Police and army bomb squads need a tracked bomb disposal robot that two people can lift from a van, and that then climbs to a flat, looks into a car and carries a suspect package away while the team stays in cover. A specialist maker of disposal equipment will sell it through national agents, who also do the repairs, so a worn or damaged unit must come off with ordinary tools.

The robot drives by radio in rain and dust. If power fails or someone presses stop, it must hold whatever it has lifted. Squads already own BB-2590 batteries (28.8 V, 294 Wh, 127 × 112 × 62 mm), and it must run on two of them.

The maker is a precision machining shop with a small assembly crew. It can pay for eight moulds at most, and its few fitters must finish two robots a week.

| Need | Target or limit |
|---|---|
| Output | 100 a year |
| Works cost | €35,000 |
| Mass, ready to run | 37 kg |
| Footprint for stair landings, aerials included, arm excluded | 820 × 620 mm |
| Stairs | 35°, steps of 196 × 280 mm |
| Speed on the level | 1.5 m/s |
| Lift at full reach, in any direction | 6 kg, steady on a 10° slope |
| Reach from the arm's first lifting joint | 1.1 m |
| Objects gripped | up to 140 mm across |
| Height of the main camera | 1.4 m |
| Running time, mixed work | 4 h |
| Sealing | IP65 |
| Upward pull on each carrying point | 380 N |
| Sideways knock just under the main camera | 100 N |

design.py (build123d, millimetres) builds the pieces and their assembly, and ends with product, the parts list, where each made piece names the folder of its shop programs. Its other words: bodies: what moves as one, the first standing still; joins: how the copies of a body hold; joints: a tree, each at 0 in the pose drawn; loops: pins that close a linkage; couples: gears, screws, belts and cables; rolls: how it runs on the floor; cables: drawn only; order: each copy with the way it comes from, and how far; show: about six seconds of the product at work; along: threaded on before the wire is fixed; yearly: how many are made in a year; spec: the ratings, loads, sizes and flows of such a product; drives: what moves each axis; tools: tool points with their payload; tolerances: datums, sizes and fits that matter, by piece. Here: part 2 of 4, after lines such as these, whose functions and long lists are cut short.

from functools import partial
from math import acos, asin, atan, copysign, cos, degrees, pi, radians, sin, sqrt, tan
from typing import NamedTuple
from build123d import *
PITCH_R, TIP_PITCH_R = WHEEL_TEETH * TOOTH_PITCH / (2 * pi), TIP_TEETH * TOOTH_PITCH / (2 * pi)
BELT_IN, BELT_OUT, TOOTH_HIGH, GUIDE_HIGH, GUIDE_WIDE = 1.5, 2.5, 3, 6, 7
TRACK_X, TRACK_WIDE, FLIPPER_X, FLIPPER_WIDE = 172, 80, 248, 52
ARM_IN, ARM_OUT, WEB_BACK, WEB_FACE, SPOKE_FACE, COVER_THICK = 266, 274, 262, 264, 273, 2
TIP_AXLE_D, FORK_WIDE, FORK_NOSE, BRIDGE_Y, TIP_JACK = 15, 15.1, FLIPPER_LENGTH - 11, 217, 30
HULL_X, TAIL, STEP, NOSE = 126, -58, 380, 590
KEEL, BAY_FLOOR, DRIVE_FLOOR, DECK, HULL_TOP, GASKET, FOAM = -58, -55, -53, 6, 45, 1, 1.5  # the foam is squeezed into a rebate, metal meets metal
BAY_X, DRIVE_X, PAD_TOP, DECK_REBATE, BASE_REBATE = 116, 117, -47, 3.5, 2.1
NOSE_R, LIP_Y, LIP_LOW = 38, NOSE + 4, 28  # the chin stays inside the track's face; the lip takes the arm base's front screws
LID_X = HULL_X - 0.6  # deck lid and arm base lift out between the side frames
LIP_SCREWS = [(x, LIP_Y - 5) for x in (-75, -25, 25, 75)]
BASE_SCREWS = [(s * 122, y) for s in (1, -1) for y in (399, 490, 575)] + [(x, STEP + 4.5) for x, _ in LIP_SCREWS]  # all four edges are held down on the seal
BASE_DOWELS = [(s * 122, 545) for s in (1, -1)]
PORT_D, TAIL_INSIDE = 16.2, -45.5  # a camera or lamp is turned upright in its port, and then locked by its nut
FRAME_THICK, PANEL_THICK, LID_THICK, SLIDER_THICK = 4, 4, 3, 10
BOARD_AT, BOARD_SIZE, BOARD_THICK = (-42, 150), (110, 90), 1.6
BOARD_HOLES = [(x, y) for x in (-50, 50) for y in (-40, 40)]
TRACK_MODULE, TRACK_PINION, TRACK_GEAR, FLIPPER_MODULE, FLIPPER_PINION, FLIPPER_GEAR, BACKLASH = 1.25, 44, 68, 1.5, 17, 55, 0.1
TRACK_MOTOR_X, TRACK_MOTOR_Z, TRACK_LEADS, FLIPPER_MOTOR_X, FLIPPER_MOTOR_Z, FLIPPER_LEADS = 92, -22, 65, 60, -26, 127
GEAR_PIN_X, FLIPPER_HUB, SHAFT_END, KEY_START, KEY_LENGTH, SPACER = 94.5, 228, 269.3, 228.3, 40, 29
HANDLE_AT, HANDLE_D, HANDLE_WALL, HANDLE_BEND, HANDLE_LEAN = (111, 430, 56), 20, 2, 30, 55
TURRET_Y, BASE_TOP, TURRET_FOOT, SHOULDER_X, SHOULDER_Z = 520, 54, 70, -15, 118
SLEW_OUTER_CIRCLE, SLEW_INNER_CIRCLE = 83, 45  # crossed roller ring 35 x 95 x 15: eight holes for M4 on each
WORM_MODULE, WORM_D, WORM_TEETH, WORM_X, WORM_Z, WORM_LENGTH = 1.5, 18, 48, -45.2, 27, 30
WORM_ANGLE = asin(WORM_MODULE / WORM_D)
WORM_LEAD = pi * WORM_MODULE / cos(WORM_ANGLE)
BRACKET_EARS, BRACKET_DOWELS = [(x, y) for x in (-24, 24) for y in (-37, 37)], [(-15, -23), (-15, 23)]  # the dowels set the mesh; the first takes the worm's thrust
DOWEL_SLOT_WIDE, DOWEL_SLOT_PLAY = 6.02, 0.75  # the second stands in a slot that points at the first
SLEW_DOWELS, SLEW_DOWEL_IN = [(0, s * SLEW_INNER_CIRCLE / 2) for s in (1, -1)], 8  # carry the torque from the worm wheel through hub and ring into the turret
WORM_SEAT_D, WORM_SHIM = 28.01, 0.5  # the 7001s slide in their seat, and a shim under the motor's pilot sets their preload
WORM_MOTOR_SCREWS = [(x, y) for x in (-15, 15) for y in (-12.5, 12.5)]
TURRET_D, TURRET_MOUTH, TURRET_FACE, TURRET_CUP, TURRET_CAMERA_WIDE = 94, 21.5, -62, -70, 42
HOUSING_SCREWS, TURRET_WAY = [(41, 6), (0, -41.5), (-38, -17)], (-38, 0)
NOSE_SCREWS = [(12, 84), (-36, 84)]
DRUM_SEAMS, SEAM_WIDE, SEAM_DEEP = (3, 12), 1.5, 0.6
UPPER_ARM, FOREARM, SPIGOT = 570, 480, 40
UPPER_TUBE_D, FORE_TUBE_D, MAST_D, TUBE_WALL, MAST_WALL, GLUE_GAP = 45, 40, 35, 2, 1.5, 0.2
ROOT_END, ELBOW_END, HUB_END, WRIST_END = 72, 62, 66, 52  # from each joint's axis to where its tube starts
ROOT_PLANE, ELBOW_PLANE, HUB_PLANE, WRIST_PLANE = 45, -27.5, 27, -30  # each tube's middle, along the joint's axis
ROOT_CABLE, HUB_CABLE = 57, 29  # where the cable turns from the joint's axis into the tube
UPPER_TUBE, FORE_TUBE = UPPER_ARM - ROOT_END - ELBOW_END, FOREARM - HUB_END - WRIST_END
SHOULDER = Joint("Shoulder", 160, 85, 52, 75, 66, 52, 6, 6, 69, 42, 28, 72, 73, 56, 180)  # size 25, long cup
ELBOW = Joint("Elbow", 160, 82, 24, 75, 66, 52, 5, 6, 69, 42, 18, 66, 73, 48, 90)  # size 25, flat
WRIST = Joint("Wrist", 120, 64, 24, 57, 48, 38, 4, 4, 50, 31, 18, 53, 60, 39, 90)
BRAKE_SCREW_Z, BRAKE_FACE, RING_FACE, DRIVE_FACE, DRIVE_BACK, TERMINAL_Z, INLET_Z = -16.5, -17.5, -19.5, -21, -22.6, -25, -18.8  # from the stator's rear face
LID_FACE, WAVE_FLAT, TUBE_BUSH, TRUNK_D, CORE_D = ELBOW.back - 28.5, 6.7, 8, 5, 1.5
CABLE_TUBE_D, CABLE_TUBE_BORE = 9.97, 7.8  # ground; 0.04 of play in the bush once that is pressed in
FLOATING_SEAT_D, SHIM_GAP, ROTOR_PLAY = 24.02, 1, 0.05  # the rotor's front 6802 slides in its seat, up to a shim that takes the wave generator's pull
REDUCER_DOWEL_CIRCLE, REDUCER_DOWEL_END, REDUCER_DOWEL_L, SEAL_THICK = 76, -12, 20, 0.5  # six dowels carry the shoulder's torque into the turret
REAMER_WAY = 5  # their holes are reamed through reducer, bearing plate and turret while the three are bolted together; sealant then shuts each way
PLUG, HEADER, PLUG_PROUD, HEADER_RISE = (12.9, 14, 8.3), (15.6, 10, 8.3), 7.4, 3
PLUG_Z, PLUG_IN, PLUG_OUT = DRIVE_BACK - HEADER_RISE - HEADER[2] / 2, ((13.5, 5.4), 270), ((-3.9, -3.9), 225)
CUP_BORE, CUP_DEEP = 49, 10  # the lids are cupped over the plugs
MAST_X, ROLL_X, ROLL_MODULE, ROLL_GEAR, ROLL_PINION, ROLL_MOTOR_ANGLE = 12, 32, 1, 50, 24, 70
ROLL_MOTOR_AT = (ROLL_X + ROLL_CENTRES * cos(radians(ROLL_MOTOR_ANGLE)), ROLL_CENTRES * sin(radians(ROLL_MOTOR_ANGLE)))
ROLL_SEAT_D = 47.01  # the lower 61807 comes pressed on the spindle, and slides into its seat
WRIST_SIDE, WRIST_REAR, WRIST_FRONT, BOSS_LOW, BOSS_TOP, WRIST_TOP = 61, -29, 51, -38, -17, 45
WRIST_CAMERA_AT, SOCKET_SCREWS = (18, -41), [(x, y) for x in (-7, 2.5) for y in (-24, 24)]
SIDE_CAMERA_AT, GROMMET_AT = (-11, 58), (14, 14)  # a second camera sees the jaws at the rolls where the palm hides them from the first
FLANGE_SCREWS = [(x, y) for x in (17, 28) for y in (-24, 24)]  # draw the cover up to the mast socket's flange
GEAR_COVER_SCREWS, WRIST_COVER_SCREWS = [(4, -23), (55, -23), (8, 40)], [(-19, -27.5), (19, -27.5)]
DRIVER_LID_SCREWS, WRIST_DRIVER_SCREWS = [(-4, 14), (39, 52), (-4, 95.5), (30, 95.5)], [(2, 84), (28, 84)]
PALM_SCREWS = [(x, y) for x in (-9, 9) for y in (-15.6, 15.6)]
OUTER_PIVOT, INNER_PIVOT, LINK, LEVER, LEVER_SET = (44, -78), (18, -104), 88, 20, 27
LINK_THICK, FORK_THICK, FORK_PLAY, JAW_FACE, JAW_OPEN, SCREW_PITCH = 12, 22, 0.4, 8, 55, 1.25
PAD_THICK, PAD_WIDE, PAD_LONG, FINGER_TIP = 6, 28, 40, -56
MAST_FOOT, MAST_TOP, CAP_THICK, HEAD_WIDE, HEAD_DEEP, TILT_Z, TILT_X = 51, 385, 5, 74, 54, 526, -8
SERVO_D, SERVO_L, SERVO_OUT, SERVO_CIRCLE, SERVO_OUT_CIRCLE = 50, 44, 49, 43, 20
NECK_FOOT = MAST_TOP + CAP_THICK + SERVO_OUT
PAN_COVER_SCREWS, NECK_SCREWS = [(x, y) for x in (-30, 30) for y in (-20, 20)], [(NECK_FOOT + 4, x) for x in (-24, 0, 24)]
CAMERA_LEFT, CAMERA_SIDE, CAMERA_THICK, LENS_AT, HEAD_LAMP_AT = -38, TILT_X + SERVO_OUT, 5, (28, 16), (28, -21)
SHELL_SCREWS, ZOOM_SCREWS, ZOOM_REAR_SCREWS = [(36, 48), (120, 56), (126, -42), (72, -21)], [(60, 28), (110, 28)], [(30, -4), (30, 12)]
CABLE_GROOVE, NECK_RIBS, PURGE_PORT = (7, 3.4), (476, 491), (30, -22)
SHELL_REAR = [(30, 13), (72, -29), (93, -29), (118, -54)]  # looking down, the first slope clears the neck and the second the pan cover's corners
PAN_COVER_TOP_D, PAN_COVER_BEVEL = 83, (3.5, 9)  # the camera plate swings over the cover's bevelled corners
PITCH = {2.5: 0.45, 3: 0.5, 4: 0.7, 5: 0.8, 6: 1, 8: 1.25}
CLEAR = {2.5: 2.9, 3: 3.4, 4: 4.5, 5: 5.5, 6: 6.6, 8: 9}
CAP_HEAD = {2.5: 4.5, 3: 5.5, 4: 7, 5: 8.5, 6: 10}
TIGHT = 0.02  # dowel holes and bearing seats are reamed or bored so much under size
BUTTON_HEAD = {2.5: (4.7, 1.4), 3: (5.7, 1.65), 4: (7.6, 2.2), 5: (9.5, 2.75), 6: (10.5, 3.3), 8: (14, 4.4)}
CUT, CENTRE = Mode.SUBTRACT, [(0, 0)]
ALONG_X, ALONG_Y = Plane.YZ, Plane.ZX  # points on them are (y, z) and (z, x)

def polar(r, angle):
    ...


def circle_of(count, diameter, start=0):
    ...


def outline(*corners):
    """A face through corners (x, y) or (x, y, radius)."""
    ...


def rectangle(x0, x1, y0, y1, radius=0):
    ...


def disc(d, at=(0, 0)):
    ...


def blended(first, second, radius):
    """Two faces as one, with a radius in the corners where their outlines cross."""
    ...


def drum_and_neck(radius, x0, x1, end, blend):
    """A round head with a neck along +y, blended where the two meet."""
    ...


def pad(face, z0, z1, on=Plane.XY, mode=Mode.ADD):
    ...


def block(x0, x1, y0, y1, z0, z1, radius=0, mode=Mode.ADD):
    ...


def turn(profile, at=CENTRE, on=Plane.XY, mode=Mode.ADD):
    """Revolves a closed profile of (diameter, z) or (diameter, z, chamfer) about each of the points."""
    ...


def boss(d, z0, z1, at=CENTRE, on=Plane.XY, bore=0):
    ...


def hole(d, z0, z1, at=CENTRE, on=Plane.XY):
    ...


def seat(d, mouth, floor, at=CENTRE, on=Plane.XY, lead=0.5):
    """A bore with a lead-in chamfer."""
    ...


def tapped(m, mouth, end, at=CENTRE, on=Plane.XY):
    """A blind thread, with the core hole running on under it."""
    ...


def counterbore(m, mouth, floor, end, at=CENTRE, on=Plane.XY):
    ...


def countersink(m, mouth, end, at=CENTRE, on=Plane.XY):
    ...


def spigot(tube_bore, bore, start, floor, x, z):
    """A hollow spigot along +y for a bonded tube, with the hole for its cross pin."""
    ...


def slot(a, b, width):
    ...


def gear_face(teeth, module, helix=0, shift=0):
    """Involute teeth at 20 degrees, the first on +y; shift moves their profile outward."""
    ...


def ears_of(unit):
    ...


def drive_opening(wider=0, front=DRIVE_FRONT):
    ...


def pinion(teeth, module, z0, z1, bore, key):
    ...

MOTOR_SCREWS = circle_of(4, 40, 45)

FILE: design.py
def make_tip_axle():
    """A shoulder holds its head clear of the belt's edge. It ends 1 inside its bearing, so that the end screw clamps."""
    with BuildPart() as part:
        d, head = TIP_AXLE_D + 0.01, ARM_OUT + 2
        turn([(0, 225), (d, 225, 0.5), (d, ARM_OUT), (30, ARM_OUT), (30, head), (42, head), (42, head + 2, 1), (0, head + 2)])
        tapped(6, 225, 237)
    return part.part


def make_tip_collar():
    with BuildPart() as part:
        turn([(15.1, 263, 0.3), (17.8, 263), (17.8, 264.4), (26, 264.4), (26, ARM_IN), (15.1, ARM_IN)])
    return part.part


def make_tip_roller():
    with BuildPart() as part:
        d = 2 * (TIP_PITCH_R - BELT_IN - TOOTH_HIGH)
        groove, half, bore = d - 2 * (GUIDE_HIGH - TOOTH_HIGH) - 1, GUIDE_WIDE / 2 + 0.5, 24 - 2 * TIGHT
        turn([(bore, 223, 0.5), (d, 223, 0.5), (d, FLIPPER_X - half), (groove, FLIPPER_X - half), (groove, FLIPPER_X + half), (d, FLIPPER_X + half), (d, 264, 0.5), (bore, 264, 0.5), (bore, 258), (20, 258), (20, 258 - SPACER), (bore, 258 - SPACER)])  # 6802 seats
    return part.part


# ---------------------------------------------------------------- turret
HANDLE_SCREWS = [(s * HANDLE_AT[0], HANDLE_AT[1] + y) for s in (1, -1) for y in (-16.5, 16.5)]
SLEW_OUTER_SCREWS, SLEW_INNER_HOLES = circle_of(8, SLEW_OUTER_CIRCLE), circle_of(8, SLEW_INNER_CIRCLE, 22.5)
SLEW_INNER_SCREWS = [(x, y) for x, y in SLEW_INNER_HOLES if x > SHOULDER_X]  # the other two lie under the reducer


def make_arm_base():
    with BuildPart() as part:
        low, middle = HULL_TOP + GASKET, [(0, TURRET_Y)]
        block(-LID_X, LID_X, STEP, LIP_Y, HULL_TOP, BASE_TOP, 2)
        pad(drive_opening(BASE_REBATE), HULL_TOP, low, mode=CUT)
        turn([(0, BASE_TOP), (102, BASE_TOP), (102, 67, 1.5), (0, 67)], middle)
        seat(95, 67, BASE_TOP, middle)
        hole(68, low, BASE_TOP, middle)
        for x0, x1, y0, y1 in (-100, 100, 398, 466), (58, 110, 474, 576), (-110, -80, 474, 576):
            block(x0, x1, y0, y1, low, low + 5, 8.5, CUT)
        hole(4, low, BASE_TOP, [(x, TURRET_Y + y) for x, y in SLEW_OUTER_SCREWS] + [(WORM_X + x, TURRET_Y + y) for x, y in BRACKET_EARS])
        hole(6 - TIGHT, low, low + 6.5, [(WORM_X + x, TURRET_Y + y) for x, y in BRACKET_DOWELS])
        hole(CLEAR[4], HULL_TOP, BASE_TOP, BASE_SCREWS)
        hole(CLEAR[5], HULL_TOP, BASE_TOP, LIP_SCREWS)
        hole(5, low, BASE_TOP, HANDLE_SCREWS)
        hole(4.05, HULL_TOP, BASE_TOP, BASE_DOWELS)
    return part.part


def make_yaw_hub():
    with BuildPart() as part:
        turn([(26, 29, 1), (34.97, 29, 0.5), (34.97, 33), (58, 33, 0.5), (58, 55, 0.5), (34.97, 55), (34.97, 60, 0.5), (26, 60, 1)])
        hole(CLEAR[4], 33, 55, SLEW_INNER_SCREWS)
        hole(6, 33, 55, SLEW_DOWELS)
    return part.part


def make_worm_bracket():
    """Origin in the middle of the worm, axes as the chassis."""
    with BuildPart() as part:
        top = HULL_TOP + GASKET - WORM_Z
        block(-19, 19, -48, -29, -17, top)
        block(-19, 19, 29, 45, -17, top)
        right = [(19, -48), (19, -43, 1.5), (29, -43, 3), (29, -29, 3), (11, -29, 4.2), (11, 29, 4.2), (29, 29, 3), (29, 45, 3)]
        left = [(-29, 45, 3), (-29, -43, 3), (-19, -43, 1.5), (-19, -48)]
        pad(outline(*right, *left), top - 6, top)
        seat(WORM_SEAT_D, -48, 39, on=ALONG_Y)
        hole(22, 39, 41, on=ALONG_Y)
        hole(CLEAR[4], top - 6, top, BRACKET_EARS)
        fixed, (x, y) = BRACKET_DOWELS
        hole(6, top - 6, top, [fixed])
        pad(slot((x, y - DOWEL_SLOT_PLAY), (x, y + DOWEL_SLOT_PLAY), DOWEL_SLOT_WIDE), top - 6, top, mode=CUT)
        tapped(3, -48, -41, [(z, x) for x, z in WORM_MOTOR_SCREWS], ALONG_Y)
    return part.part


# ---------------------------------------------------------------- arm joints: z along the axis, y along the tube
def reducer_screws(j):
    return circle_of(6 if j is WRIST else 12, j.bolt_circle)


def output_screws(j):
    return circle_of(j.out_count, j.out_circle, 45 * (j.out_count == 4))


def brake_screws(j, start=0):
    """The brake's screws; the posts for the drive stand 30 degrees further on."""
    return circle_of(3, j.brake_d - 6, j.inlet_angle - 90 + start)


def plate_d(j):
    return min(j.gear_d, ELBOW.gear_d)


def reducer_screw(j):
    """Its length, and the heights of its head and its tip."""
    length, tip = (30, -12) if j is SHOULDER else (16, -9)
    return length, tip + length, tip


REDUCER_DOWELS = circle_of(6, REDUCER_DOWEL_CIRCLE, 15)


def lid_screws(j):
    return circle_of(4, j.lid_circle, 45)


def joint_seats(j, mouth, lid_face):
    """The inside of a housing: seats for reducer, stator and rear bearing, and the room for brake and drive."""
    seat(j.gear_d, mouth, -1)
    hole(plate_d(j), -3, -1)
    seat(j.stator_d + 0.04, -3, j.back)
    boss(29, j.back, j.back + 3)
    seat(24 - TIGHT, j.back + 3, j.back - 2, lead=0.3)  # 6802
    hole(21, j.back - 2, j.back - 3.5)
    seat(j.cavity_d, lid_face, j.back - 3.5)
    tapped(3, -3, reducer_screw(j)[2] - 1, reducer_screws(j))
    hole(2.5, j.back - 3.5, j.back, brake_screws(j))
    hole(4.2, j.back - 3.5, j.back, [polar(j.lead_r, j.inlet_angle + 90)])


def output_seat(j, mouth, outside, bend):
    """The inside of a link's root: pilot, screws and the bend for the cable."""
    seat(j.out_d, mouth, j.gear_l)
    hole(24, j.gear_l, bend + 4.5)
    counterbore(j.out_bolt, outside, j.gear_l + 8, j.gear_l, output_screws(j))


def turret_nose():
    return outline((-42, 0, 5), (10, 0, 5), (10, 72, 8.5), (27, 80, 2), (27, 90, 2), (-42, 90, 5))


def turret_drum(inset=0):
    return blended(disc(TURRET_D - 2 * inset), rectangle(TURRET_FOOT - SHOULDER_Z, -20, inset - 30, 30 - inset), 8.5 + inset)


def make_turret():
    """x points up."""
    with BuildPart() as part:
        foot, drum = TURRET_FOOT - SHOULDER_Z, turret_drum()
        pad(drum, TURRET_FACE, TURRET_MOUTH)
        pad(blended(drum, turret_nose(), 4.2), TURRET_FACE, TURRET_FACE + 14)
        for z in DRUM_SEAMS:
            pad(disc(2 * TURRET_D) - turret_drum(SEAM_DEEP), z, z + SEAM_WIDE, mode=CUT)
        turn([(0, foot), (34.97, foot), (34.97, foot - 3, 0.5), (0, foot - 3)], [(0, SHOULDER_X)], ALONG_X)
        joint_seats(SHOULDER, TURRET_MOUTH, TURRET_FACE)
        tapped(4, foot, foot + 9.2, [(y, SHOULDER_X - x) for x, y in SLEW_INNER_SCREWS], ALONG_X)
        hole(6 - TIGHT, foot, foot + SLEW_DOWEL_IN + 1, [(y, SHOULDER_X - x) for x, y in SLEW_DOWELS], ALONG_X)
        hole(4 - TIGHT, REDUCER_DOWEL_END - 3, -3, REDUCER_DOWELS)
        pad(slot((0, SHOULDER_X - 8), (0, SHOULDER_X - 24), 9), foot - 3, foot + 11.5, ALONG_X, CUT)  # cable way
        hole(10, TURRET_FACE, SHOULDER.back - 3.5, [TURRET_WAY])
        tapped(3, TURRET_FACE, TURRET_FACE + 7, HOUSING_SCREWS)
        counterbore(3, TURRET_FACE + 14, TURRET_FACE + 6, TURRET_FACE, NOSE_SCREWS)
    return part.part


TURRET_CAMERA_AT = (TURRET_FACE - TURRET_CAMERA_WIDE / 2, -16)


def make_turret_camera_housing():
    """Closes the shoulder joint and carries the turret camera under its hood."""
    with BuildPart() as part:
        pad(blended(disc(TURRET_D), turret_nose(), 4.2), TURRET_FACE - 4, TURRET_FACE)
        pad(blended(disc(62), turret_nose(), 4.2), TURRET_CUP - 2, TURRET_FACE)
        pad(turret_nose(), TURRET_FACE - TURRET_CAMERA_WIDE, TURRET_FACE)
        hole(57, TURRET_CUP, TURRET_FACE)  # room for the trunk's plugs
        block(-39, 7, 3, 79, TURRET_FACE - TURRET_CAMERA_WIDE + 3, TURRET_FACE, 6.5, CUT)
        hole(CLEAR[3], TURRET_FACE - 4, TURRET_FACE, HOUSING_SCREWS)
        tapped(3, TURRET_FACE, TURRET_FACE - 7, NOSE_SCREWS)
        hole(PORT_D, 79, 90, [TURRET_CAMERA_AT], ALONG_Y)
    return part.part


def rounded_head(radius, x0, x1, end, blend, z0, z1, edge, on_top):
    pad(drum_and_neck(radius, x0, x1, end + 20, blend), z0, z1)
    rim = edges().group_by(Axis.Z)[-1 if on_top else 0]
    fillet([e for e in rim if e.center().Y < end + 19], edge)
    block(-60, 60, end, end + 21, z0, z1, mode=CUT)


def make_upper_arm_root():
    with BuildPart() as part:
        mouth, outside = TURRET_MOUTH + 0.5, SHOULDER.gear_l + 16
        rounded_head(TURRET_D / 2, -24, 24, ROOT_END, 30, mouth, outside, 12, True)
        spigot(UPPER_TUBE_D - 2 * TUBE_WALL, 34, ROOT_END, 47, 0, ROOT_PLANE)
        seat(SHOULDER.gear_d + 2, mouth, SHOULDER.gear_l - 2)
        output_seat(SHOULDER, SHOULDER.gear_l - 2, outside, ROOT_CABLE)
        hole(8, 0, 47, [(ROOT_CABLE, 0)], ALONG_Y)
    return part.part


def make_elbow_housing():
    with BuildPart() as part:
        rounded_head(45, -25, 25, ELBOW_END, 8.5, LID_FACE, 2, 5, False)
        turn([(0, 2), (88, 2), (88, 20, 1.5), (0, 20)])
        spigot(UPPER_TUBE_D - 2 * TUBE_WALL, 34, ELBOW_END, 44, 0, ELBOW_PLANE)
        joint_seats(ELBOW, 20, LID_FACE)
        tapped(2.5, LID_FACE, LID_FACE + 5, lid_screws(ELBOW))
        hole(8, 15, 44, [(ELBOW.back + INLET_Z, 0)], ALONG_Y)
    return part.part


def make_forearm_root():
    with BuildPart() as part:
        boss(76, 22, 36)
        fillet(part.edges().group_by(Axis.Z)[-1], 1.5)
        neck = outline((-13, 0), (13, 0), (13, 47, 4.2), (18, 47), (18, 48), (-18, 48), (-18, 47), (-13, 47, 4.2))
        pad(blended(disc(76), neck, 4.2), 22, 34.5)
        boss(FORE_TUBE_D + 2, 47, HUB_END, [(HUB_PLANE, 0)], ALONG_Y)
        spigot(FORE_TUBE_D - 2 * TUBE_WALL, 30, HUB_END, 52, 0, HUB_PLANE)
        output_seat(ELBOW, 22, 36, HUB_CABLE)
        hole(8, 0, 52, [(HUB_CABLE, 0)], ALONG_Y)
    return part.part


def make_wrist_housing():
    with BuildPart() as part:
        rounded_head(35, -21, 21, WRIST_END, 10, LID_FACE, -1, 2, False)
        turn([(0, -1), (68.5, -1), (68.5, 20, 0.5), (0, 20)])
        spigot(FORE_TUBE_D - 2 * TUBE_WALL, 30, WRIST_END, 35, 0, WRIST_PLANE)
        joint_seats(WRIST, 20, LID_FACE)
        tapped(2.5, LID_FACE, LID_FACE + 5, lid_screws(WRIST))
        hole(8, 15, 35, [(WRIST.back + INLET_Z, 0)], ALONG_Y)
    return part.part


def tube(d, wall, length, pins):
    with BuildPart() as part:
        boss(d, 0, length, bore=d - 2 * wall)
        hole(4 - TIGHT, -d, d, [(0, z) for z in pins], ALONG_X)
    return part.part


def make_upper_arm_tube():
    return tube(UPPER_TUBE_D, TUBE_WALL, UPPER_TUBE, (SPIGOT / 2, UPPER_TUBE - SPIGOT / 2))


def make_forearm_tube():
    return tube(FORE_TUBE_D, TUBE_WALL, FORE_TUBE, (SPIGOT / 2, FORE_TUBE - SPIGOT / 2))


def make_mast_tube():
    return tube(MAST_D, MAST_WALL, MAST_TOP - MAST_FOOT, (SPIGOT / 2, MAST_TOP - MAST_FOOT - SPIGOT / 2))


def rotor_shaft(j):
    with BuildPart() as part:
        b, end = j.back, j.back + BRAKE_FACE
        turn([(11, end + TUBE_BUSH), (12, end + TUBE_BUSH), (12, end, 0.3), (15.01, end, 0.5), (15.01, b + 3), (18, b + 3), (18, b + 4), (19.96, b + 4, 0.3), (19.96, -7.5, 0.3), (18, -7.5), (18, -6.5), (15.01, -6.5), (15.01, -1), (14.95, -0.5), (14.95, 11, 0.5), (11, 11)])
        block(-8, 8, WAVE_FLAT, 8, 0.5, 11, mode=CUT)
    return part.part


def make_long_rotor_shaft():
    return rotor_shaft(SHOULDER)


def make_short_rotor_shaft():
    return rotor_shaft(ELBOW)


def cable_tube(j):
    """Turns with the output: guards the cable from the rotor and brings the output's angle to the drive.
    It stands on a shoulder in the flexspline, and runs in a bush next to its encoder ring."""
    with BuildPart() as part:
        boss(CABLE_TUBE_D, j.back + RING_FACE, j.cup + 4, bore=CABLE_TUBE_BORE)
    return part.part


def make_long_cable_tube():
    return cable_tube(SHOULDER)


def make_short_cable_tube():
    return cable_tube(ELBOW)


def bearing_plate(j, dowels=()):
    with BuildPart() as part:
        d, floor = plate_d(j) - 0.03, SHIM_GAP - 1.5
        turn([(20, 0.7), (29, 0.7), (29, 0), (d, 0), (d, -3, 0.5), (29, -3), (29, -6.5), (FLOATING_SEAT_D, -6.5, 0.3), (FLOATING_SEAT_D, floor), (20, floor)])
        hole(CLEAR[3], -3, 0, reducer_screws(j))
        if dowels:
            hole(4, -3, 0, dowels)
    return part.part


def make_large_bearing_plate():
    return bearing_plate(ELBOW, REDUCER_DOWELS)


def make_small_bearing_plate():
    return bearing_plate(WRIST)


def joint_lid(j):
    """z from the housing's face; the groove takes a 1.2 O-ring."""
    with BuildPart() as part:
        d, rim = j.cavity_d - 0.08, j.lid_circle + 6.5
        cup = [(0, -CUP_DEEP - 1.5), (CUP_BORE + 4, -CUP_DEEP - 1.5, 1.5), (CUP_BORE + 4, -2)]
        turn([*cup, (rim, -2, 0.7), (rim, 0), (d, 0), (d, 1), (j.cavity_d - 1.9, 1), (j.cavity_d - 1.9, 2.7), (d, 2.7), (d, 4, 0.4), (0, 4)])
        hole(CUP_BORE, -CUP_DEEP, 4)
        hole(j.cavity_d - 6, 0, 4)
        hole(CLEAR[2.5], -2, 0, lid_screws(j))
    return part.part


def make_elbow_lid():
    return joint_lid(ELBOW)


def make_wrist_lid():
    return joint_lid(WRIST)


# ---------------------------------------------------------------- wrist and gripper
def wrist_plan(inset=0):
    return rectangle(-2 + inset, WRIST_SIDE - inset, WRIST_REAR + inset, WRIST_FRONT - inset, 5 - inset)


def roll_motor_screws():
    return [(ROLL_MOTOR_AT[0] + x, ROLL_MOTOR_AT[1] + y) for x, y in circle_of(2, 16)]


def make_wrist_bracket():
    with BuildPart() as part:
        x, y = WRIST_CAMERA_AT
        rear_ear = (x - 12, WRIST_REAR, 4.2), (x - 12, y - 12, 8), (x + 12, y - 12, 8), (x + 12, WRIST_REAR, 4.2)
        x, y = SIDE_CAMERA_AT
        side_ear = (x + 12, WRIST_FRONT, 4.2), (x + 12, y + 12, 8), (x - 12, y + 12, 8), (x - 12, y - 12, 8), (-2, y - 12, 4.2)
        pad(outline((-2, WRIST_REAR), *rear_ear, (WRIST_SIDE, WRIST_REAR, 5), (WRIST_SIDE, WRIST_FRONT, 5), *side_ear), BOSS_LOW, BOSS_TOP)
        block(-2, 7, WRIST_REAR, -WRIST_REAR, BOSS_TOP, WRIST_TOP)
        block(-12, -2, WRIST_REAR, -WRIST_REAR, WRIST_TOP - 10, WRIST_TOP)
        roll = [(ROLL_X, 0)]
        seat(47 - TIGHT, BOSS_TOP, BOSS_TOP - 7, roll)  # 61807 seats
        seat(ROLL_SEAT_D, BOSS_LOW, BOSS_LOW + 7, roll)
        hole(44, BOSS_LOW, BOSS_TOP, roll)
        seat(22.2, BOSS_TOP, BOSS_LOW + 4, [ROLL_MOTOR_AT])
        hole(8, BOSS_LOW, BOSS_LOW + 4, [ROLL_MOTOR_AT])
        countersink(2.5, BOSS_LOW, BOSS_LOW + 4, roll_motor_screws())
        hole(PORT_D, BOSS_LOW, BOSS_TOP, [WRIST_CAMERA_AT, SIDE_CAMERA_AT])
        tapped(3, BOSS_LOW, BOSS_LOW + 7, GEAR_COVER_SCREWS)
        tapped(4, WRIST_TOP, WRIST_TOP - 7.2, SOCKET_SCREWS)
        seat(WRIST.out_d, -2, 0, on=ALONG_X)
        hole(20, 0, 7, on=ALONG_X)
        hole(CLEAR[4], 0, 7, output_screws(WRIST), ALONG_X)
        tapped(3, WRIST_SIDE, WRIST_SIDE - 6, WRIST_COVER_SCREWS, ALONG_X)
    return part.part


def make_wrist_cover():
    with BuildPart() as part:
        block(7, WRIST_SIDE, WRIST_REAR, WRIST_FRONT, BOSS_TOP, WRIST_TOP)
        block(-2, 7, -WRIST_REAR + 0.3, WRIST_FRONT, BOSS_TOP, WRIST_TOP)
        fillet(part.edges().filter_by(Axis.Z).group_by(Axis.X)[-1], 5)
        pad(outline((-9, 40), (44, 40), (44, 80), (36, 101), (-9, 101)), 38, WRIST_SIDE, ALONG_X)
        block(7, WRIST_SIDE - 2.5, WRIST_REAR + 2.5, WRIST_FRONT - 2.5, BOSS_TOP, WRIST_TOP - 2.5, mode=CUT)
        pad(outline((-6.5, 40), (41.5, 40), (41.5, 79), (34.5, 98.5), (-6.5, 98.5)), 40.5, WRIST_SIDE, ALONG_X, CUT)
        pad(rectangle(-6.5, 41.5, -2, 45), WRIST_SIDE - 2.5, WRIST_SIDE, ALONG_X, CUT)
        boss(9, WRIST_SIDE - 12, WRIST_SIDE, DRIVER_LID_SCREWS, ALONG_X)
        hole(2.3, WRIST_SIDE - 11, WRIST_SIDE, DRIVER_LID_SCREWS, ALONG_X)
        boss(8, WRIST_TOP - 8.5, WRIST_TOP, FLANGE_SCREWS)
        hole(2.3, WRIST_TOP - 7.5, WRIST_TOP, FLANGE_SCREWS)
        boss(17, 33, WRIST_TOP - 2.5, [(ROLL_X, 0)])
        hole(12.7, 33, 41, [(ROLL_X, 0)])
        hole(11, WRIST_TOP - 2.5, WRIST_TOP, [(MAST_X + 2, 4)])
        hole(6, WRIST_REAR, WRIST_FRONT, [GROMMET_AT], ALONG_Y)
    return part.part


def make_driver_lid():
    """Lies flat as (y, z) of the wrist; carries and cools the wrist driver, and goes on last, when the leads are plugged in."""
    with BuildPart() as part:
        pad(outline((-24, -36), (-9, -50), (36, -50), (46, -40), (46, 30), (44, 80), (36, 101), (-9, 101), (-9, -5), (-24, -20)), 0, LID_THICK)
        hole(CLEAR[3], 0, LID_THICK, WRIST_COVER_SCREWS + DRIVER_LID_SCREWS + WRIST_DRIVER_SCREWS)
    return part.part


def make_gear_cover():
    with BuildPart() as part:
        pad(wrist_plan(), -50.5, BOSS_LOW)
        hole(53.5, -48, BOSS_LOW, [(ROLL_X, 0)])
        hole(27.5, -48, BOSS_LOW, [ROLL_MOTOR_AT])
        boss(57, -52, -50.5, [(ROLL_X, 0)])
        hole(52 + GLUE_GAP, -52, -48, [(ROLL_X, 0)])  # for the roll seal, set flush
        counterbore(3, -50.5, -44, BOSS_LOW, GEAR_COVER_SCREWS)
    return part.part

def make_roll_spindle():
    with BuildPart() as part:
        # Turned smooth and hard anodised at 45, where its seal runs
        turn([(12, -53), (45, -53, 0.5), (45, -39), (38.5, -39), (38.5, -38), (35.01, -38), (35.01, -17), (33, -17), (33, -15.4), (35.01, -15.4), (35.01, -12.5, 0.5), (12, -12.5)])
        pad(gear_face(ROLL_GEAR, ROLL_MODULE), -47, -39)
        seat(28.1, -12.5, -48)
        hole(12, -53, -48)
        countersink(2.5, -53, -48, circle_of(3, 20))
        tapped(3, -53, -46, PALM_SCREWS)
    return part.part


def make_roll_pinion():
    return pinion(ROLL_PINION, ROLL_MODULE, 5, 13, 6, 2)


def both_sides(point):
    return [(point[1], s * point[0]) for s in (1, -1)]


def make_palm():
    with BuildPart() as part:
        right = [(33, -58), (52, -68, 6), (52, -84, 6), (24, -111, 6)]
        pad(outline(*[(z, x, *r) for x, z, *r in right], *[(z, -x, *r) for x, z, *r in right[::-1]]), -FORK_THICK / 2, FORK_THICK / 2, ALONG_Y)
        boss(48, -58, -53)
        block(-53, 53, -(LINK_THICK + FORK_PLAY) / 2, (LINK_THICK + FORK_PLAY) / 2, -111, -58, mode=CUT)
        turn([(0, -53), (11.97, -53), (11.97, -51.5, 0.3), (0, -51.5)])  # centres it in the spindle's bore, and leaves room for the roll seal
        hole(9, -58, -51.5)
        hole(CLEAR[3], -58, -53, PALM_SCREWS)
        hole(5 - TIGHT, -FORK_THICK / 2, FORK_THICK / 2, both_sides(OUTER_PIVOT) + both_sides(INNER_PIVOT), ALONG_Y)
    return part.part


def make_crosshead():
    """Lies flat: y along the screw."""
    with BuildPart() as part:
        right = [(28.5, -10, 1), (28.5, -4.53), (18.5, -4.53, 2.2), (18.5, 4.53, 2.2), (28.5, 4.53), (28.5, 8.5, 1)]
        pad(outline(*right, *[(-x, y, *r) for x, y, *r in right[::-1]]), -LINK_THICK / 2, LINK_THICK / 2)
        hole(8, -10, 8.5, on=ALONG_Y)
    return part.part


def link(lever):
    """Lies flat, hanging along -y from its pivot."""
    with BuildPart() as part:
        side = slot((0, 0), (0, -LINK), 12)
        if lever:
            neck = outline((0, -5.5), (0, 5.5), (-LEVER + 7, 2.5, 3), (-LEVER, 2.5), (-LEVER, -2.5), (-LEVER + 7, -2.5, 3))
            side = blended(side, Rot(0, 0, -LEVER_SET) * blended(neck, disc(9, (-LEVER, 0)), 2.1), 2.1)
        pad(side, -LINK_THICK / 2, LINK_THICK / 2)
        for y in -13, -35, -57:
            pad(slot((0, y - 2.5), (0, y - 15.5), 5.2), -LINK_THICK / 2, LINK_THICK / 2, mode=CUT)
        hole(7, -LINK_THICK / 2, LINK_THICK / 2, [(0, 0), (0, -LINK)])
    return part.part


def make_outer_link():
    return link(True)


def make_inner_link():
    return link(False)


KNUCKLE = (OUTER_PIVOT[0] - INNER_PIVOT[0], OUTER_PIVOT[1] - INNER_PIVOT[1])


def make_finger():
    """Lies flat, origin at the inner link's pin, x outward."""
    with BuildPart() as part:
        (x, y), face = KNUCKLE, PAD_THICK - JAW_FACE
        pad(outline((-6.5, 4, 4), (x - 2, y + 9, 5), (x + 9, y + 4, 6), (16, -40, 10), (3, FINGER_TIP, 1.5), (face, FINGER_TIP), (face, -13, 3.2), (-6.5, -9, 2)), -FORK_THICK / 2, FORK_THICK / 2)
        block(-10, 40, -8, 40, -(LINK_THICK + FORK_PLAY) / 2, (LINK_THICK + FORK_PLAY) / 2, mode=CUT)
        hole(8, -FORK_THICK / 2, FORK_THICK / 2, [(9, -17), (6, -31)])
        hole(5 - TIGHT, -FORK_THICK / 2, FORK_THICK / 2, [(0, 0), KNUCKLE])
    return part.part


def make_jaw_pad():
    """Bonded to the finger's face; the V notch centres a pipe. y along the finger, z outward."""
    with BuildPart() as part:
        back, middle, top = PAD_THICK - JAW_FACE, FINGER_TIP + PAD_LONG / 2, FINGER_TIP + PAD_LONG
        notch = (middle - 12, -JAW_FACE), (middle, 3 - JAW_FACE, 5), (middle + 12, -JAW_FACE)
        pad(outline((FINGER_TIP, back), (FINGER_TIP, -JAW_FACE, 1), *notch, (top, -JAW_FACE, 1), (top, back)), -PAD_WIDE / 2, PAD_WIDE / 2, ALONG_X)
    return part.part


# ---------------------------------------------------------------- mast and head
def make_mast_socket():
    with BuildPart() as part:
        block(-12, 34, WRIST_REAR, -WRIST_REAR, WRIST_TOP, MAST_FOOT, 4)
        turn([(0, MAST_FOOT), (42, MAST_FOOT), (42, 89, 1), (0, 89)], [(MAST_X, 0)])
        seat(MAST_D + GLUE_GAP, 89, MAST_FOOT, [(MAST_X, 0)])
        hole(24, WRIST_TOP, MAST_FOOT, [(MAST_X, 0)])
        hole(CLEAR[4], WRIST_TOP, MAST_FOOT, SOCKET_SCREWS)
        hole(CLEAR[3], WRIST_TOP, MAST_FOOT, FLANGE_SCREWS)
        hole(4 - TIGHT, -22, 22, [(MAST_FOOT + SPIGOT / 2, MAST_X)], ALONG_Y)
    return part.part


def head_plan(inset=0):
    return rectangle(-HEAD_WIDE / 2 + inset, HEAD_WIDE / 2 - inset, -HEAD_DEEP / 2 + inset, HEAD_DEEP / 2 - inset, 7 - inset)


SERVO_SCREWS, SERVO_OUT_SCREWS = circle_of(4, SERVO_CIRCLE, 45), circle_of(4, SERVO_OUT_CIRCLE, 45)


def make_mast_cap():
    with BuildPart() as part:
        d, top = MAST_D - 2 * MAST_WALL - GLUE_GAP, MAST_TOP + CAP_THICK
        pad(head_plan(), MAST_TOP, top)
        turn([(0, MAST_TOP), (d, MAST_TOP), (d, MAST_TOP - SPIGOT, 0.8), (0, MAST_TOP - SPIGOT)])
        hole(26, MAST_TOP - SPIGOT, top)
        hole(CLEAR[3], MAST_TOP, top, SERVO_SCREWS + PAN_COVER_SCREWS)
        hole(CLEAR[3], MAST_TOP, top, [(-30, 0), (30, 0)])  # drains for the pan cover
        hole(4 - TIGHT, -d, d, [(MAST_TOP - SPIGOT / 2, 0)], ALONG_Y)
    return part.part


def make_pan_cover():
    with BuildPart() as part:
        low, top = MAST_TOP + CAP_THICK, NECK_FOOT - 1
        pad(head_plan(), low, top)
        pad(head_plan(1.7), low, top - 2.5, mode=CUT)
        wide, deep = PAN_COVER_BEVEL
        turn([(PAN_COVER_TOP_D, top), (PAN_COVER_TOP_D + 2 * wide, top), (PAN_COVER_TOP_D + 2 * wide, top - deep)], mode=CUT)
        for x, y in PAN_COVER_SCREWS:
            block(x * 0.87, x * 1.19, min(y * 0.8, y * 1.28), max(y * 0.8, y * 1.28), low, low + 14, 3)
        hole(31, top - 2.5, top)
        hole(2.3, low, low + 11, PAN_COVER_SCREWS)
    return part.part


def make_neck_foot():
    with BuildPart() as part:
        pad(head_plan(2.4), NECK_FOOT, NECK_FOOT + 8)
        hole(10, NECK_FOOT, NECK_FOOT + 8)
        counterbore(3, NECK_FOOT + 8, NECK_FOOT + 4, NECK_FOOT, SERVO_OUT_SCREWS)
        for s in (1, -1):
            block(s * 17, s * 30, -12, 12, NECK_FOOT + 2, NECK_FOOT + 8, 4.2, CUT)
            tapped(3, s * (HEAD_DEEP / 2 - 2.4), s * (HEAD_DEEP / 2 - 9.4), NECK_SCREWS, ALONG_Y)
    return part.part


def make_neck():
    with BuildPart() as part:
        half, axis = HEAD_WIDE / 2, [(0, TILT_Z)]
        pad(head_plan(), NECK_FOOT, TILT_Z - 30)
        block(-half, half, -HEAD_DEEP / 2, HEAD_DEEP / 2, TILT_Z - 30, TILT_Z)
        turn([(0, -half), (HEAD_DEEP, -half), (HEAD_DEEP, half), (0, half)], axis, ALONG_X)
        pad(head_plan(2.2), NECK_FOOT, TILT_Z - 30, mode=CUT)
        for z in NECK_RIBS:
            pad(slot((z, -26), (z, 2), 3), -HEAD_DEEP / 2 - 1.5, -HEAD_DEEP / 2, ALONG_Y)
        hole(HEAD_DEEP - 4.4, -half + 2.5, TILT_X - 3, axis, ALONG_X)
        block(-half + 2.5, TILT_X - 3, -12, 12, TILT_Z - 31, TILT_Z, mode=CUT)
        screws = [(y, TILT_Z + z) for y, z in SERVO_SCREWS]
        boss(9, -half, TILT_X, screws, ALONG_X)
        seat(SERVO_D + 0.4, half, TILT_X, axis, ALONG_X, 0.3)
        hole(20, TILT_X - 3, TILT_X, axis, ALONG_X)
        counterbore(3, -half, TILT_X - 4, TILT_X, screws, ALONG_X)
        hole(CLEAR[3], -HEAD_DEEP / 2, HEAD_DEEP / 2, NECK_SCREWS, ALONG_Y)
    return part.part


CAMERA_FRONT = [(122, -54), (132, -44), (132, 52), (122, 62), (40, 62), (30, 52)]


def make_camera_plate():
    """Lies flat as (y, z) from the tilt axis; z outward."""
    with BuildPart() as part:
        with BuildSketch() as side:
            add(outline(*CAMERA_FRONT, (30, 17, 5.5), (0, 17), (0, -17), (30, -17, 5.5), (30, -44), (40, -54)))
            Circle(17)
        pad(side.sketch, 0, CAMERA_THICK)
        pad(slot((0, 0), (55, 0), CABLE_GROOVE[0]), 0, CABLE_GROOVE[1], mode=CUT)  # cable way
        countersink(3, CAMERA_THICK, 0, SERVO_OUT_SCREWS + ZOOM_SCREWS)
        hole(CLEAR[3], 0, CAMERA_THICK, SHELL_SCREWS)
    return part.part


def make_tilt_cap():
    with BuildPart() as part:
        turn([(0, 0), (33, 0), (33, 3.5, 2.5), (0, 3.5)])
    return part.part


def make_camera_shell():
    """Origin on the tilt axis; its lower rear is cut back so that it can look down."""
    with BuildPart() as part:
        side = outline(*CAMERA_FRONT, *SHELL_REAR)
        pad(side, CAMERA_LEFT, CAMERA_SIDE, ALONG_X)
        chamfer(part.edges().group_by(Axis.X)[0], 2)
        pad(offset(side, -2.5, kind=Kind.INTERSECTION, mode=Mode.PRIVATE), CAMERA_LEFT + 2.5, CAMERA_SIDE, ALONG_X, CUT)
        boss(9, CAMERA_SIDE - 14, CAMERA_SIDE, SHELL_SCREWS, ALONG_X)
        hole(2.3, CAMERA_SIDE - 11, CAMERA_SIDE, SHELL_SCREWS, ALONG_X)
        boss(46, 127, 132, [LENS_AT], ALONG_Y)
        hole(36, 127, 132, [LENS_AT], ALONG_Y)
        hole(42.3, 130, 132, [LENS_AT], ALONG_Y)
        boss(22, 124, 132, [HEAD_LAMP_AT], ALONG_Y)
        hole(PORT_D, 124, 132, [HEAD_LAMP_AT], ALONG_Y)
        boss(8, 31, 46, ZOOM_REAR_SCREWS, ALONG_Y)
        hole(CLEAR[3], 30, 46, ZOOM_REAR_SCREWS, ALONG_Y)
        boss(8, 31, 43, [PURGE_PORT], ALONG_Y)  # for dry air against fogging; a screw shuts it
        hole(2.3, 30, 43, [PURGE_PORT], ALONG_Y)
    return part.part


def make_power_board():
    with BuildPart() as part:
        block(-BOARD_SIZE[0] / 2, BOARD_SIZE[0] / 2, -BOARD_SIZE[1] / 2, BOARD_SIZE[1] / 2, 0, BOARD_THICK)
        hole(3.2, 0, BOARD_THICK, BOARD_HOLES)
    return part.part


# ---------------------------------------------------------------- bought parts
def hex_screw(m, flats, high, length):
    with BuildPart() as part:
        pad(outline(*circle_of(6, flats / cos(radians(30)), 30)), 0, high)
        turn([(0, 0), (m, 0), (m, -length, 0.1 * m), (0, -length)])
    return part.part


def screw(standard, m, length):
    with BuildPart() as part:
        shank = [(m, -length, 0.1 * m), (0, -length)]
        if standard == "ISO10642":
            top, head = 0, [(2.24 * m, 0), (m, -0.62 * m)]
        elif standard == "ISO7380":
            d, top = BUTTON_HEAD[m]
            head = [(0.45 * d, top), (0.8 * d, 0.6 * top), (d, 0.15 * top), (d, 0), (m, 0)]
        elif standard == "ISO4762":
            top, head = m, [(CAP_HEAD[m], m, 0.08 * m), (CAP_HEAD[m], 0), (m, 0)]
        else:
            top, head = 2.4, [(3.6, 2.4), (5.5, 1.3), (5.5, 0), (m, 0)]
        turn([(0, top), *head, *shank])
        pad(outline(*circle_of(6, 0.6 * m)), top - 0.4 * m, top, mode=CUT)
    return part.part


def revolved(*profile):
    with BuildPart() as part:
        turn(list(profile))
    return part.part


def ring(bore, d, z0, z1):
    return revolved((bore, z0), (d, z0), (d, z1), (bore, z1))


def dowel(d, length):
    return revolved((0, 0), (d, 0, 0.1 * d), (d, length, 0.1 * d), (0, length))


def nut(m, flats, high):
    with BuildPart() as part:
        pad(outline(*circle_of(6, flats / cos(radians(30)), 30)), 0, high)
        hole(m, 0, high)
    return part.part


def o_ring(bore, cord):
    with BuildPart() as part:
        Torus((bore + cord) / 2, cord / 2)
    return part.part


def circlip():
    """DIN 471 for a 35 shaft."""
    with BuildPart() as part:
        boss(41, 0, 1.5, bore=33)
        block(-2, 2, -22, 0, 0, 1.5, mode=CUT)
    return part.part


def parallel_key(floor, top, length):
    with BuildPart() as part:
        pad(slot((3, 0), (length - 3, 0), 6), floor, top, ALONG_Y)
    return part.part


def fitting(*head):
    """A camera, lamp or switch on an M16 x 1 barrel, with its socket behind."""
    return revolved((0, -28), (8, -28), (8, -24), (16, -24), (16, 0), *head)


def light_bar():
    """Five lenses in a row along y, on a stem that passes the wall."""
    with BuildPart() as part:
        block(-5, 5, -27, 27, 0, 2.5, 2)
        boss(6, -19, 0)
        turn([(0, 2.5), (6.5, 2.5), (6.5, 3.5), (3, 5), (0, 5)], [(0, 10 * k) for k in range(-2, 3)])
    return part.part


def gland():
    return revolved((6.5, -8), (12, -8), (12, 0), (16.8, 0), (16.8, 3.5), (12, 3.5), (12, 5.5), (16.7, 5.5), (16.7, 17), (12, 22), (6.5, 22))


def antenna(length):
    with BuildPart() as part:
        turn([(0, -14), (10, -14), (10, 0), (14, 0), (14, 15, 2), (0, 15)])
        lean = Plane(origin=(0, 0, 7), z_dir=(0, cos(radians(19)), sin(radians(19))))
        turn([(0, 0), (11, 0), (11, 28), (6, 40), (4.5, 80), (3, length - 18), (5, length - 16), (5, length, 1), (0, length)], on=lean)
    return part.part


def handle_grip():
    return revolved((HANDLE_D, 0), (29, 0, 2), (31, 20), (31, 156, 2), (18, 156), (18, 153.5), (0, 153.5), (0, 152), (HANDLE_D, 152))


def battery():
    with BuildPart() as part:
        block(0.5, 62.5, 105.3, 232.3, -53, 59)
        fillet(part.edges(), 2)
        boss(20, 232.3, 238, [(20, 31)], ALONG_Y)
    return part.part


def bay_unit(unit, sockets):
    """A boxed unit on two ears, with sockets on top."""
    _, _, wide, long, high = unit
    with BuildPart() as part:
        block(-wide / 2, wide / 2, -long / 2, long / 2, 0, high, 3)
        block(-7, 7, -long / 2 - 10, long / 2 + 10, 0, 2, 3)
        hole(CLEAR[3], 0, 2, ears_of((0, 0, *unit[2:])))
        boss(9, high, high + 3, sockets)
    return part.part


def gearmotor(d, gearhead, length, pilot, shaft, m, screws, leads=None):
    """The case: face at z = 0, gearhead, motor and brake or encoder behind it."""
    with BuildPart() as part:
        rear = -length * 0.82
        turn([(0, -length), (d - 2, -length, 1), (d - 2, rear), (d - 1, rear), (d - 1, -gearhead), (d, -gearhead), (d, 0), (pilot, 0), (pilot, 2.5), (shaft + 0.1, 2.5), (shaft + 0.1, -10), (0, -10)])
        hole(m, -2 * m, 0, screws)
        if leads:
            boss(10, -d / 2 - 3, 0, [(-leads, 0)], ALONG_Y)
    return part.part


def track_motor():
    """A flat motor between its gearhead and its brake, with a box for the plugs."""
    with BuildPart() as part:
        turn([(0, -90), (56, -90, 1), (56, -74), (60, -74), (60, -36), (52, -36), (52, 0), (25.98, 0), (25.98, 2.5), (12.1, 2.5), (12.1, -10), (0, -10)])
        hole(4, -8, 0, MOTOR_SCREWS)
        block(-22, 22, -34, -15, -TRACK_LEADS - 7, -TRACK_LEADS + 7, 2)
    return part.part


def motor_shaft(d, length, key, start, end):
    with BuildPart() as part:
        turn([(0, -9.9), (d, -9.9), (d, length, 0.3), (0, length)])
        block(-key / 2, key / 2, 0, d / 2 + key * 0.4, start, end)
    return part.part


def worm_wheel():
    with BuildPart() as part:
        twist = degrees(6 * tan(WORM_ANGLE) / (WORM_MODULE * WORM_TEETH / 2))
        loft([Pos(0, 0, WORM_Z + s * 6) * Rot(0, 0, s * twist) * gear_face(WORM_TEETH, WORM_MODULE, WORM_ANGLE, 0.8 * abs(s)) for s in (-1, 0, 1)])
        hole(56, WORM_Z - 6, 28)
        hole(35, 28, 33)
        hole(CLEAR[4], 28, 33, SLEW_INNER_HOLES)
        hole(6, 28, 33, SLEW_DOWELS)
    return part.part


def worm():
    with BuildPart() as part:
        tip, root = WORM_D + 2 * WORM_MODULE, WORM_D - 2.5 * WORM_MODULE
        right = [(tip, WORM_LENGTH / 2, 0.5), (14, WORM_LENGTH / 2), (14, 31), (12.01, 31)]
        turn([(0, -47), (12.01, -47, 0.5)] + [(d, -z, *c) for d, z, *c in right[::-1]] + right + [(12.01, 39, 0.5), (0, 39)])
        gap, top = WORM_LEAD / 2 + BACKLASH - 2.5 * WORM_MODULE * tan(radians(20)), tip / 2 + 0.5
        flare = gap / 2 + (top - root / 2) * tan(radians(20))
        section = Plane.XZ * outline((root / 2, -gap / 2), (top, -flare), (top, flare), (root / 2, gap / 2))
        groove = Solid.sweep(section.face(), Wire(Edge.make_helix(WORM_LEAD, WORM_LEAD, WORM_D / 2)), is_frenet=True)
        for k in range(-4, 4):
            add(Pos(0, 0, k * WORM_LEAD) * groove, mode=CUT)
        block(-7, 7, -2, 2, -47, -41, mode=CUT)  # takes the flats of the motor's shaft
    return part.part


def worm_motor():
    with BuildPart() as part:
        turn([(0, -78), (31, -78, 1), (31, -34), (32, -34), (32, 0), (27.96, 0), (27.96, 9 - WORM_SHIM), (22, 9 - WORM_SHIM), (22, 0), (8.1, 0), (8.1, -10), (0, -10)])
        block(-19, 19, -17, 17, -4, 0, 3)
        hole(8.1, -10, 0)
        hole(CLEAR[3], -4, 0, WORM_MOTOR_SCREWS)
    return part.part


def worm_motor_shaft():
    with BuildPart() as part:
        boss(8, -9.9, 0.5)
        block(-3.4, 3.4, -1.97, 1.97, 0.5, 6.5)
    return part.part


def flipper_encoder():
    with BuildPart() as part:
        boss(40, 0, 12)
        block(0, -DRIVE_FLOOR, -14, 14, 0, 12)
        hole(28.2, 0, 12)
        hole(3, -DRIVE_FLOOR - 8, -DRIVE_FLOOR, [(-10, 6), (10, 6)], ALONG_X)
    return part.part


def slew_ring(inner):
    with BuildPart() as part:
        if inner:
            turn([(35, 55), (66, 55), (66, 58), (62, 62), (66, 66), (66, TURRET_FOOT), (35, TURRET_FOOT)])
            hole(CLEAR[4], 55, TURRET_FOOT, SLEW_INNER_HOLES)
            hole(6, 55, TURRET_FOOT, SLEW_DOWELS)
        else:
            turn([(66.1, BASE_TOP), (95, BASE_TOP), (95, 69), (66.1, 69), (66.1, 66), (62.1, 62), (66.1, 58)])
            counterbore(4, 69, 63, BASE_TOP, SLEW_OUTER_SCREWS)
    return part.part


def reducer_body(j):
    with BuildPart() as part:
        d, groove, top = j.out_d + 0.1, j.gear_d - 1.9, j.gear_l - 3
        turn([(d, 0), (j.gear_d, 0), (j.gear_d, 2), (groove, 2), (groove, 3.7), (j.gear_d, 3.7), (j.gear_d, top), (d, top), (d, j.cup + 6), (d - 3, j.cup + 4), (d, j.cup + 2)])
        counterbore(3, top, reducer_screw(j)[1] - SEAL_THICK, 0, reducer_screws(j))
        if j is SHOULDER:
            hole(4, 0, top, REDUCER_DOWELS)
            hole(REAMER_WAY, REDUCER_DOWEL_END + REDUCER_DOWEL_L + 1, top, REDUCER_DOWELS)
    return part.part


def reducer_output(j):
    with BuildPart() as part:
        d, cup, face = j.out_d, j.cup, j.gear_l
        turn([(d - 4, 1), (d, 1), (d, cup + 2), (d - 3, cup + 4), (d, cup + 6), (d, face), (30.2, face), (30.2, face - 0.95), (26.8, face - 0.95), (26.8, face), (24, face),
              (24, cup + 5), (8.2, cup + 5), (8.2, cup + 4), (10, cup + 4), (10, cup), (d - 4, cup)])
        hole(j.out_bolt, face - 9.5, face, output_screws(j))
    return part.part


def wave_generator(j):
    with BuildPart() as part:
        cam, d, top = j.out_d - 12, j.out_d - 4.4, min(j.cup - 2, 16)
        turn([(15, 1.5), (22, 1.5), (22, 4), (cam, 4), (cam, 2), (d, 2), (d, top), (cam, top), (cam, 8), (22, 8), (22, 11), (15, 11)])
        block(-4, 4, WAVE_FLAT + 0.05, 8, 1.5, 11)
    return part.part


def stator(j):
    with BuildPart() as part:
        d, bore = j.stator_d, j.stator_bore
        turn([(bore + 3, j.back), (d, j.back), (d, -7), (d - 3, -7), (d - 3, -3.5, 1), (bore + 3, -3.5, 1), (bore + 3, -7), (bore, -7), (bore, j.back + 3.5), (bore + 3, j.back + 3.5)])
    return part.part


def brake_body(j):
    """z from the stator's rear face; its three posts carry the drive."""
    with BuildPart() as part:
        d = j.brake_d
        turn([(20, -3.5), (d, -3.5), (d, BRAKE_FACE), (20, BRAKE_FACE), (20, -7.4), (d - 10, -7.4), (d - 10, -5.6), (20, -5.6)])
        counterbore(2.5, BRAKE_FACE, BRAKE_SCREW_Z, -3.5, brake_screws(j))
        boss(5, DRIVE_FACE, BRAKE_FACE, brake_screws(j, 30))
        hole(2.5, DRIVE_FACE, DRIVE_FACE + 6, brake_screws(j, 30))
    return part.part


def brake_disc(j):
    """Its hub holds the rear bearing on the rotor, and ends in the pilot for the motor's encoder ring."""
    d, shoulder = j.brake_d - 11, RING_FACE + 1.5
    return revolved((15.05, -2), (17.8, -2), (17.8, -4), (19, -4), (19, -5.8), (d, -5.8), (d, -7.2), (19, -7.2), (19, shoulder), (17, shoulder), (17, RING_FACE), (15.05, RING_FACE))


def plug_frame(plug):
    """Origin in the middle of the plug's wire end, y the way it is pushed home."""
    at, angle = plug
    return Pos(*at, PLUG_Z) * Rot(0, 0, angle - 90)


def trunk_header():
    with BuildPart() as part:
        wide, long, high = HEADER
        block(-wide / 2, wide / 2, PLUG_PROUD, PLUG_PROUD + long, -high / 2, high / 2 + HEADER_RISE, 1)
        block(-6, 6, PLUG_PROUD, PLUG[1] + 0.5, -3, 3, mode=CUT)
        pad(outline((PLUG_PROUD + 1, -high / 2), (PLUG_PROUD + 3, -high / 2 - 1), (PLUG_PROUD + 3, -high / 2)), -0.7, 0.7, ALONG_X)  # ramp for the latch
    return part.part


def joint_drive(j):
    """A round servo drive: read heads toward the motor, and every socket under the lid, where the leads come up through notches; the trunk's is on +y."""
    header = trunk_header()
    with BuildPart() as part:
        notch = j.lead_r - 4.5
        boss(max(j.brake_d + 4, 50), DRIVE_BACK, DRIVE_FACE, bore=8.4)
        hole(CLEAR[2.5], DRIVE_BACK, DRIVE_FACE, circle_of(3, j.brake_d - 6, 30))
        block(-5, 5, 12, 40, DRIVE_BACK, DRIVE_FACE, mode=CUT)
        block(-40, -notch, -4.5, 4.5, DRIVE_BACK, DRIVE_FACE, mode=CUT)
        for y in -6, -11:
            block(-1.3, 1.3, y - 1.3, y + 1.3, DRIVE_FACE, RING_FACE - 0.7)
        block(-notch, 5 - notch, -3, 4.5, TERMINAL_Z - 2, DRIVE_BACK)
        with Locations(plug_frame(PLUG_IN), plug_frame(PLUG_OUT)):
            add(header)
    return part.part


def trunk_plug():
    """Its crimped contacts are threaded through the arm one by one, and then pushed into it."""
    with BuildPart() as part:
        wide, long, high = PLUG
        top, hook = -high / 2, PLUG_PROUD + 3
        block(-wide / 2, wide / 2, 0, PLUG_PROUD, top, -top)
        block(-5.95, 5.95, PLUG_PROUD, long, -2.95, 2.95)
        pad(outline((3, top), (3, top - 2.5), (hook + 2, top - 2.5), (hook + 2, top - 1.2), (hook, top - 0.1), (hook, top - 1.2), (5, top - 1.2), (5, top)), -2, 2, ALONG_X)  # latch
    return part.part


def servo_case():
    with BuildPart() as part:
        turn([(8.1, 0), (SERVO_D, 0, 0.5), (SERVO_D, SERVO_L, 1), (30.1, SERVO_L), (30.1, 36), (8.1, 36)])
        hole(3, 0, 8, SERVO_SCREWS)
    return part.part


def servo_output():
    with BuildPart() as part:
        turn([(8, 36.1), (30, 36.1), (30, SERVO_OUT), (14, SERVO_OUT), (8, SERVO_OUT - 6)])
        hole(3, SERVO_OUT - 8, SERVO_OUT, SERVO_OUT_SCREWS)
    return part.part


def wrist_driver():
    with BuildPart() as part:
        block(49, WRIST_SIDE, -4, 38, 60, 78)
        block(55, WRIST_SIDE, -4, 34, 78, 89)
        hole(3, 55, WRIST_SIDE, WRIST_DRIVER_SCREWS, ALONG_X)
    return part.part


def zoom_camera():
    with BuildPart() as part:
        z, x = LENS_AT
        block(2 * x - CAMERA_SIDE, CAMERA_SIDE, 46, 116, z - 23, z + 22)
        turn([(0, 116), (38, 116), (38, 126), (30, 126), (28, 123), (0, 124)], [LENS_AT], ALONG_Y)
        hole(3, CAMERA_SIDE - 7, CAMERA_SIDE, ZOOM_SCREWS, ALONG_X)
        hole(3, 46, 52, ZOOM_REAR_SCREWS, ALONG_Y)
    return part.part


def groove_potting():
    with BuildPart() as part:
        wide, deep = CABLE_GROOVE
        block(13, 50, -wide / 2, wide / 2, 0, deep)
        hole(2, 13, 50, [(0, deep / 2)], ALONG_X)
    return part.part


# ---------------------------------------------------------------- list of pieces
PIECES, SHAPES = {}, {}
AL, SHEET, STRONG_AL, STEEL, STAINLESS = "aluminium 6061-T6", "aluminium 5052-H32", "aluminium 7075-T6", "alloy steel 42CrMo4", "stainless steel 304"
BLACK, NYLON, RUBBER = "black anodised", "black plastic", "black rubber"


def made(material, finish, *names, **more):
    for name in names:
        folder = name.lower().replace(" ", "_")
        PIECES[name] = {"folder": folder, "material": material, "finish": finish, **more}
        SHAPES[name] = globals()["make_" + folder]


def bought(name, what, shape, grams=None, material="steel", finish=None, **more):
    PIECES[name] = {"bought": what, **({"grams": grams, "material": material} if grams else {}), **({"finish": finish} if finish else {}), **more}
    SHAPES[name] = shape


def thread(m, z0, z1, pitch=None, male=False, at=CENTRE, on=Plane.XY):
    ends = lambda x, y: [list(on.from_local_coords((x, y, z))) for z in (z0, z1)]
    return [dict(zip(("from", "to"), ends(x, y)), male=male, d=m, pitch=pitch or PITCH[m]) for x, y in at]


made(AL, BLACK, "Hull", "Arm base", "Handle foot", "Slide rail", "Axle housing", "Motor plate", "Motor bracket", "Yaw hub", "Worm bracket", "Turret", "Turret camera housing", "Upper arm root", "Upper arm tube",
     "Elbow housing", "Elbow lid", "Forearm root", "Forearm tube", "Wrist housing", "Wrist lid", "Wrist bracket", "Mast socket", "Mast tube", "Mast cap", "Neck foot", "Camera plate")
made(AL, BLACK, "Slider", threads=thread(16, SLIDER_THICK, 0, 1))
made(AL, "aluminium", "Idler hub", "Large bearing plate", "Small bearing plate", "Tilt cap")
made(STRONG_AL, BLACK, "Idler clamp ring", "Drive clamp ring", "Flipper frame", "Roll spindle", "Palm", "Outer link", "Inner link", "Finger")
made(SHEET, BLACK, "Deck lid", "Tail panel", "Side frame", "Slot plate", "Driver lid")
made(SHEET, "aluminium", "Flipper plate")
made(STEEL, "blackened steel", "Track gear", "Track pinion", "Flipper gear", "Flipper pinion", "Long rotor shaft", "Short rotor shaft", "Roll pinion")
made(STEEL, "chrome", "Drive shaft", "Flipper shaft")  # ground and hard chromed where the seals run
made(STAINLESS, "stainless steel", "Tip axle", "Tip collar", "Bearing spacer", "Long cable tube", "Short cable tube")
made(STAINLESS, "stainless steel", "Rear axle", threads=thread(16, 126.5, 134, 1, True))
made(STAINLESS, "black paint", "Right handle", "Left handle")
made("phosphor bronze", "bronze", "Crosshead")
made("acetal (POM)", NYLON, "Tip roller")
made("HDPE", NYLON, "Wear strip", "Flipper shoe")
made("PA6-GF30", NYLON, "Main wheel", "Flipper wheel")
made("ASA", NYLON, "Right battery case", "Left battery case")
made("PA12", NYLON, "Wrist cover", "Gear cover", "Pan cover", "Neck", "Camera shell")
made("rubber NR", RUBBER, "Main track", "Flipper belt", "Jaw pad")
made("foam", RUBBER, "Deck gasket", "Base gasket", "Battery gasket")  # closed-cell EPDM
made("FR4", "green", "Power board")
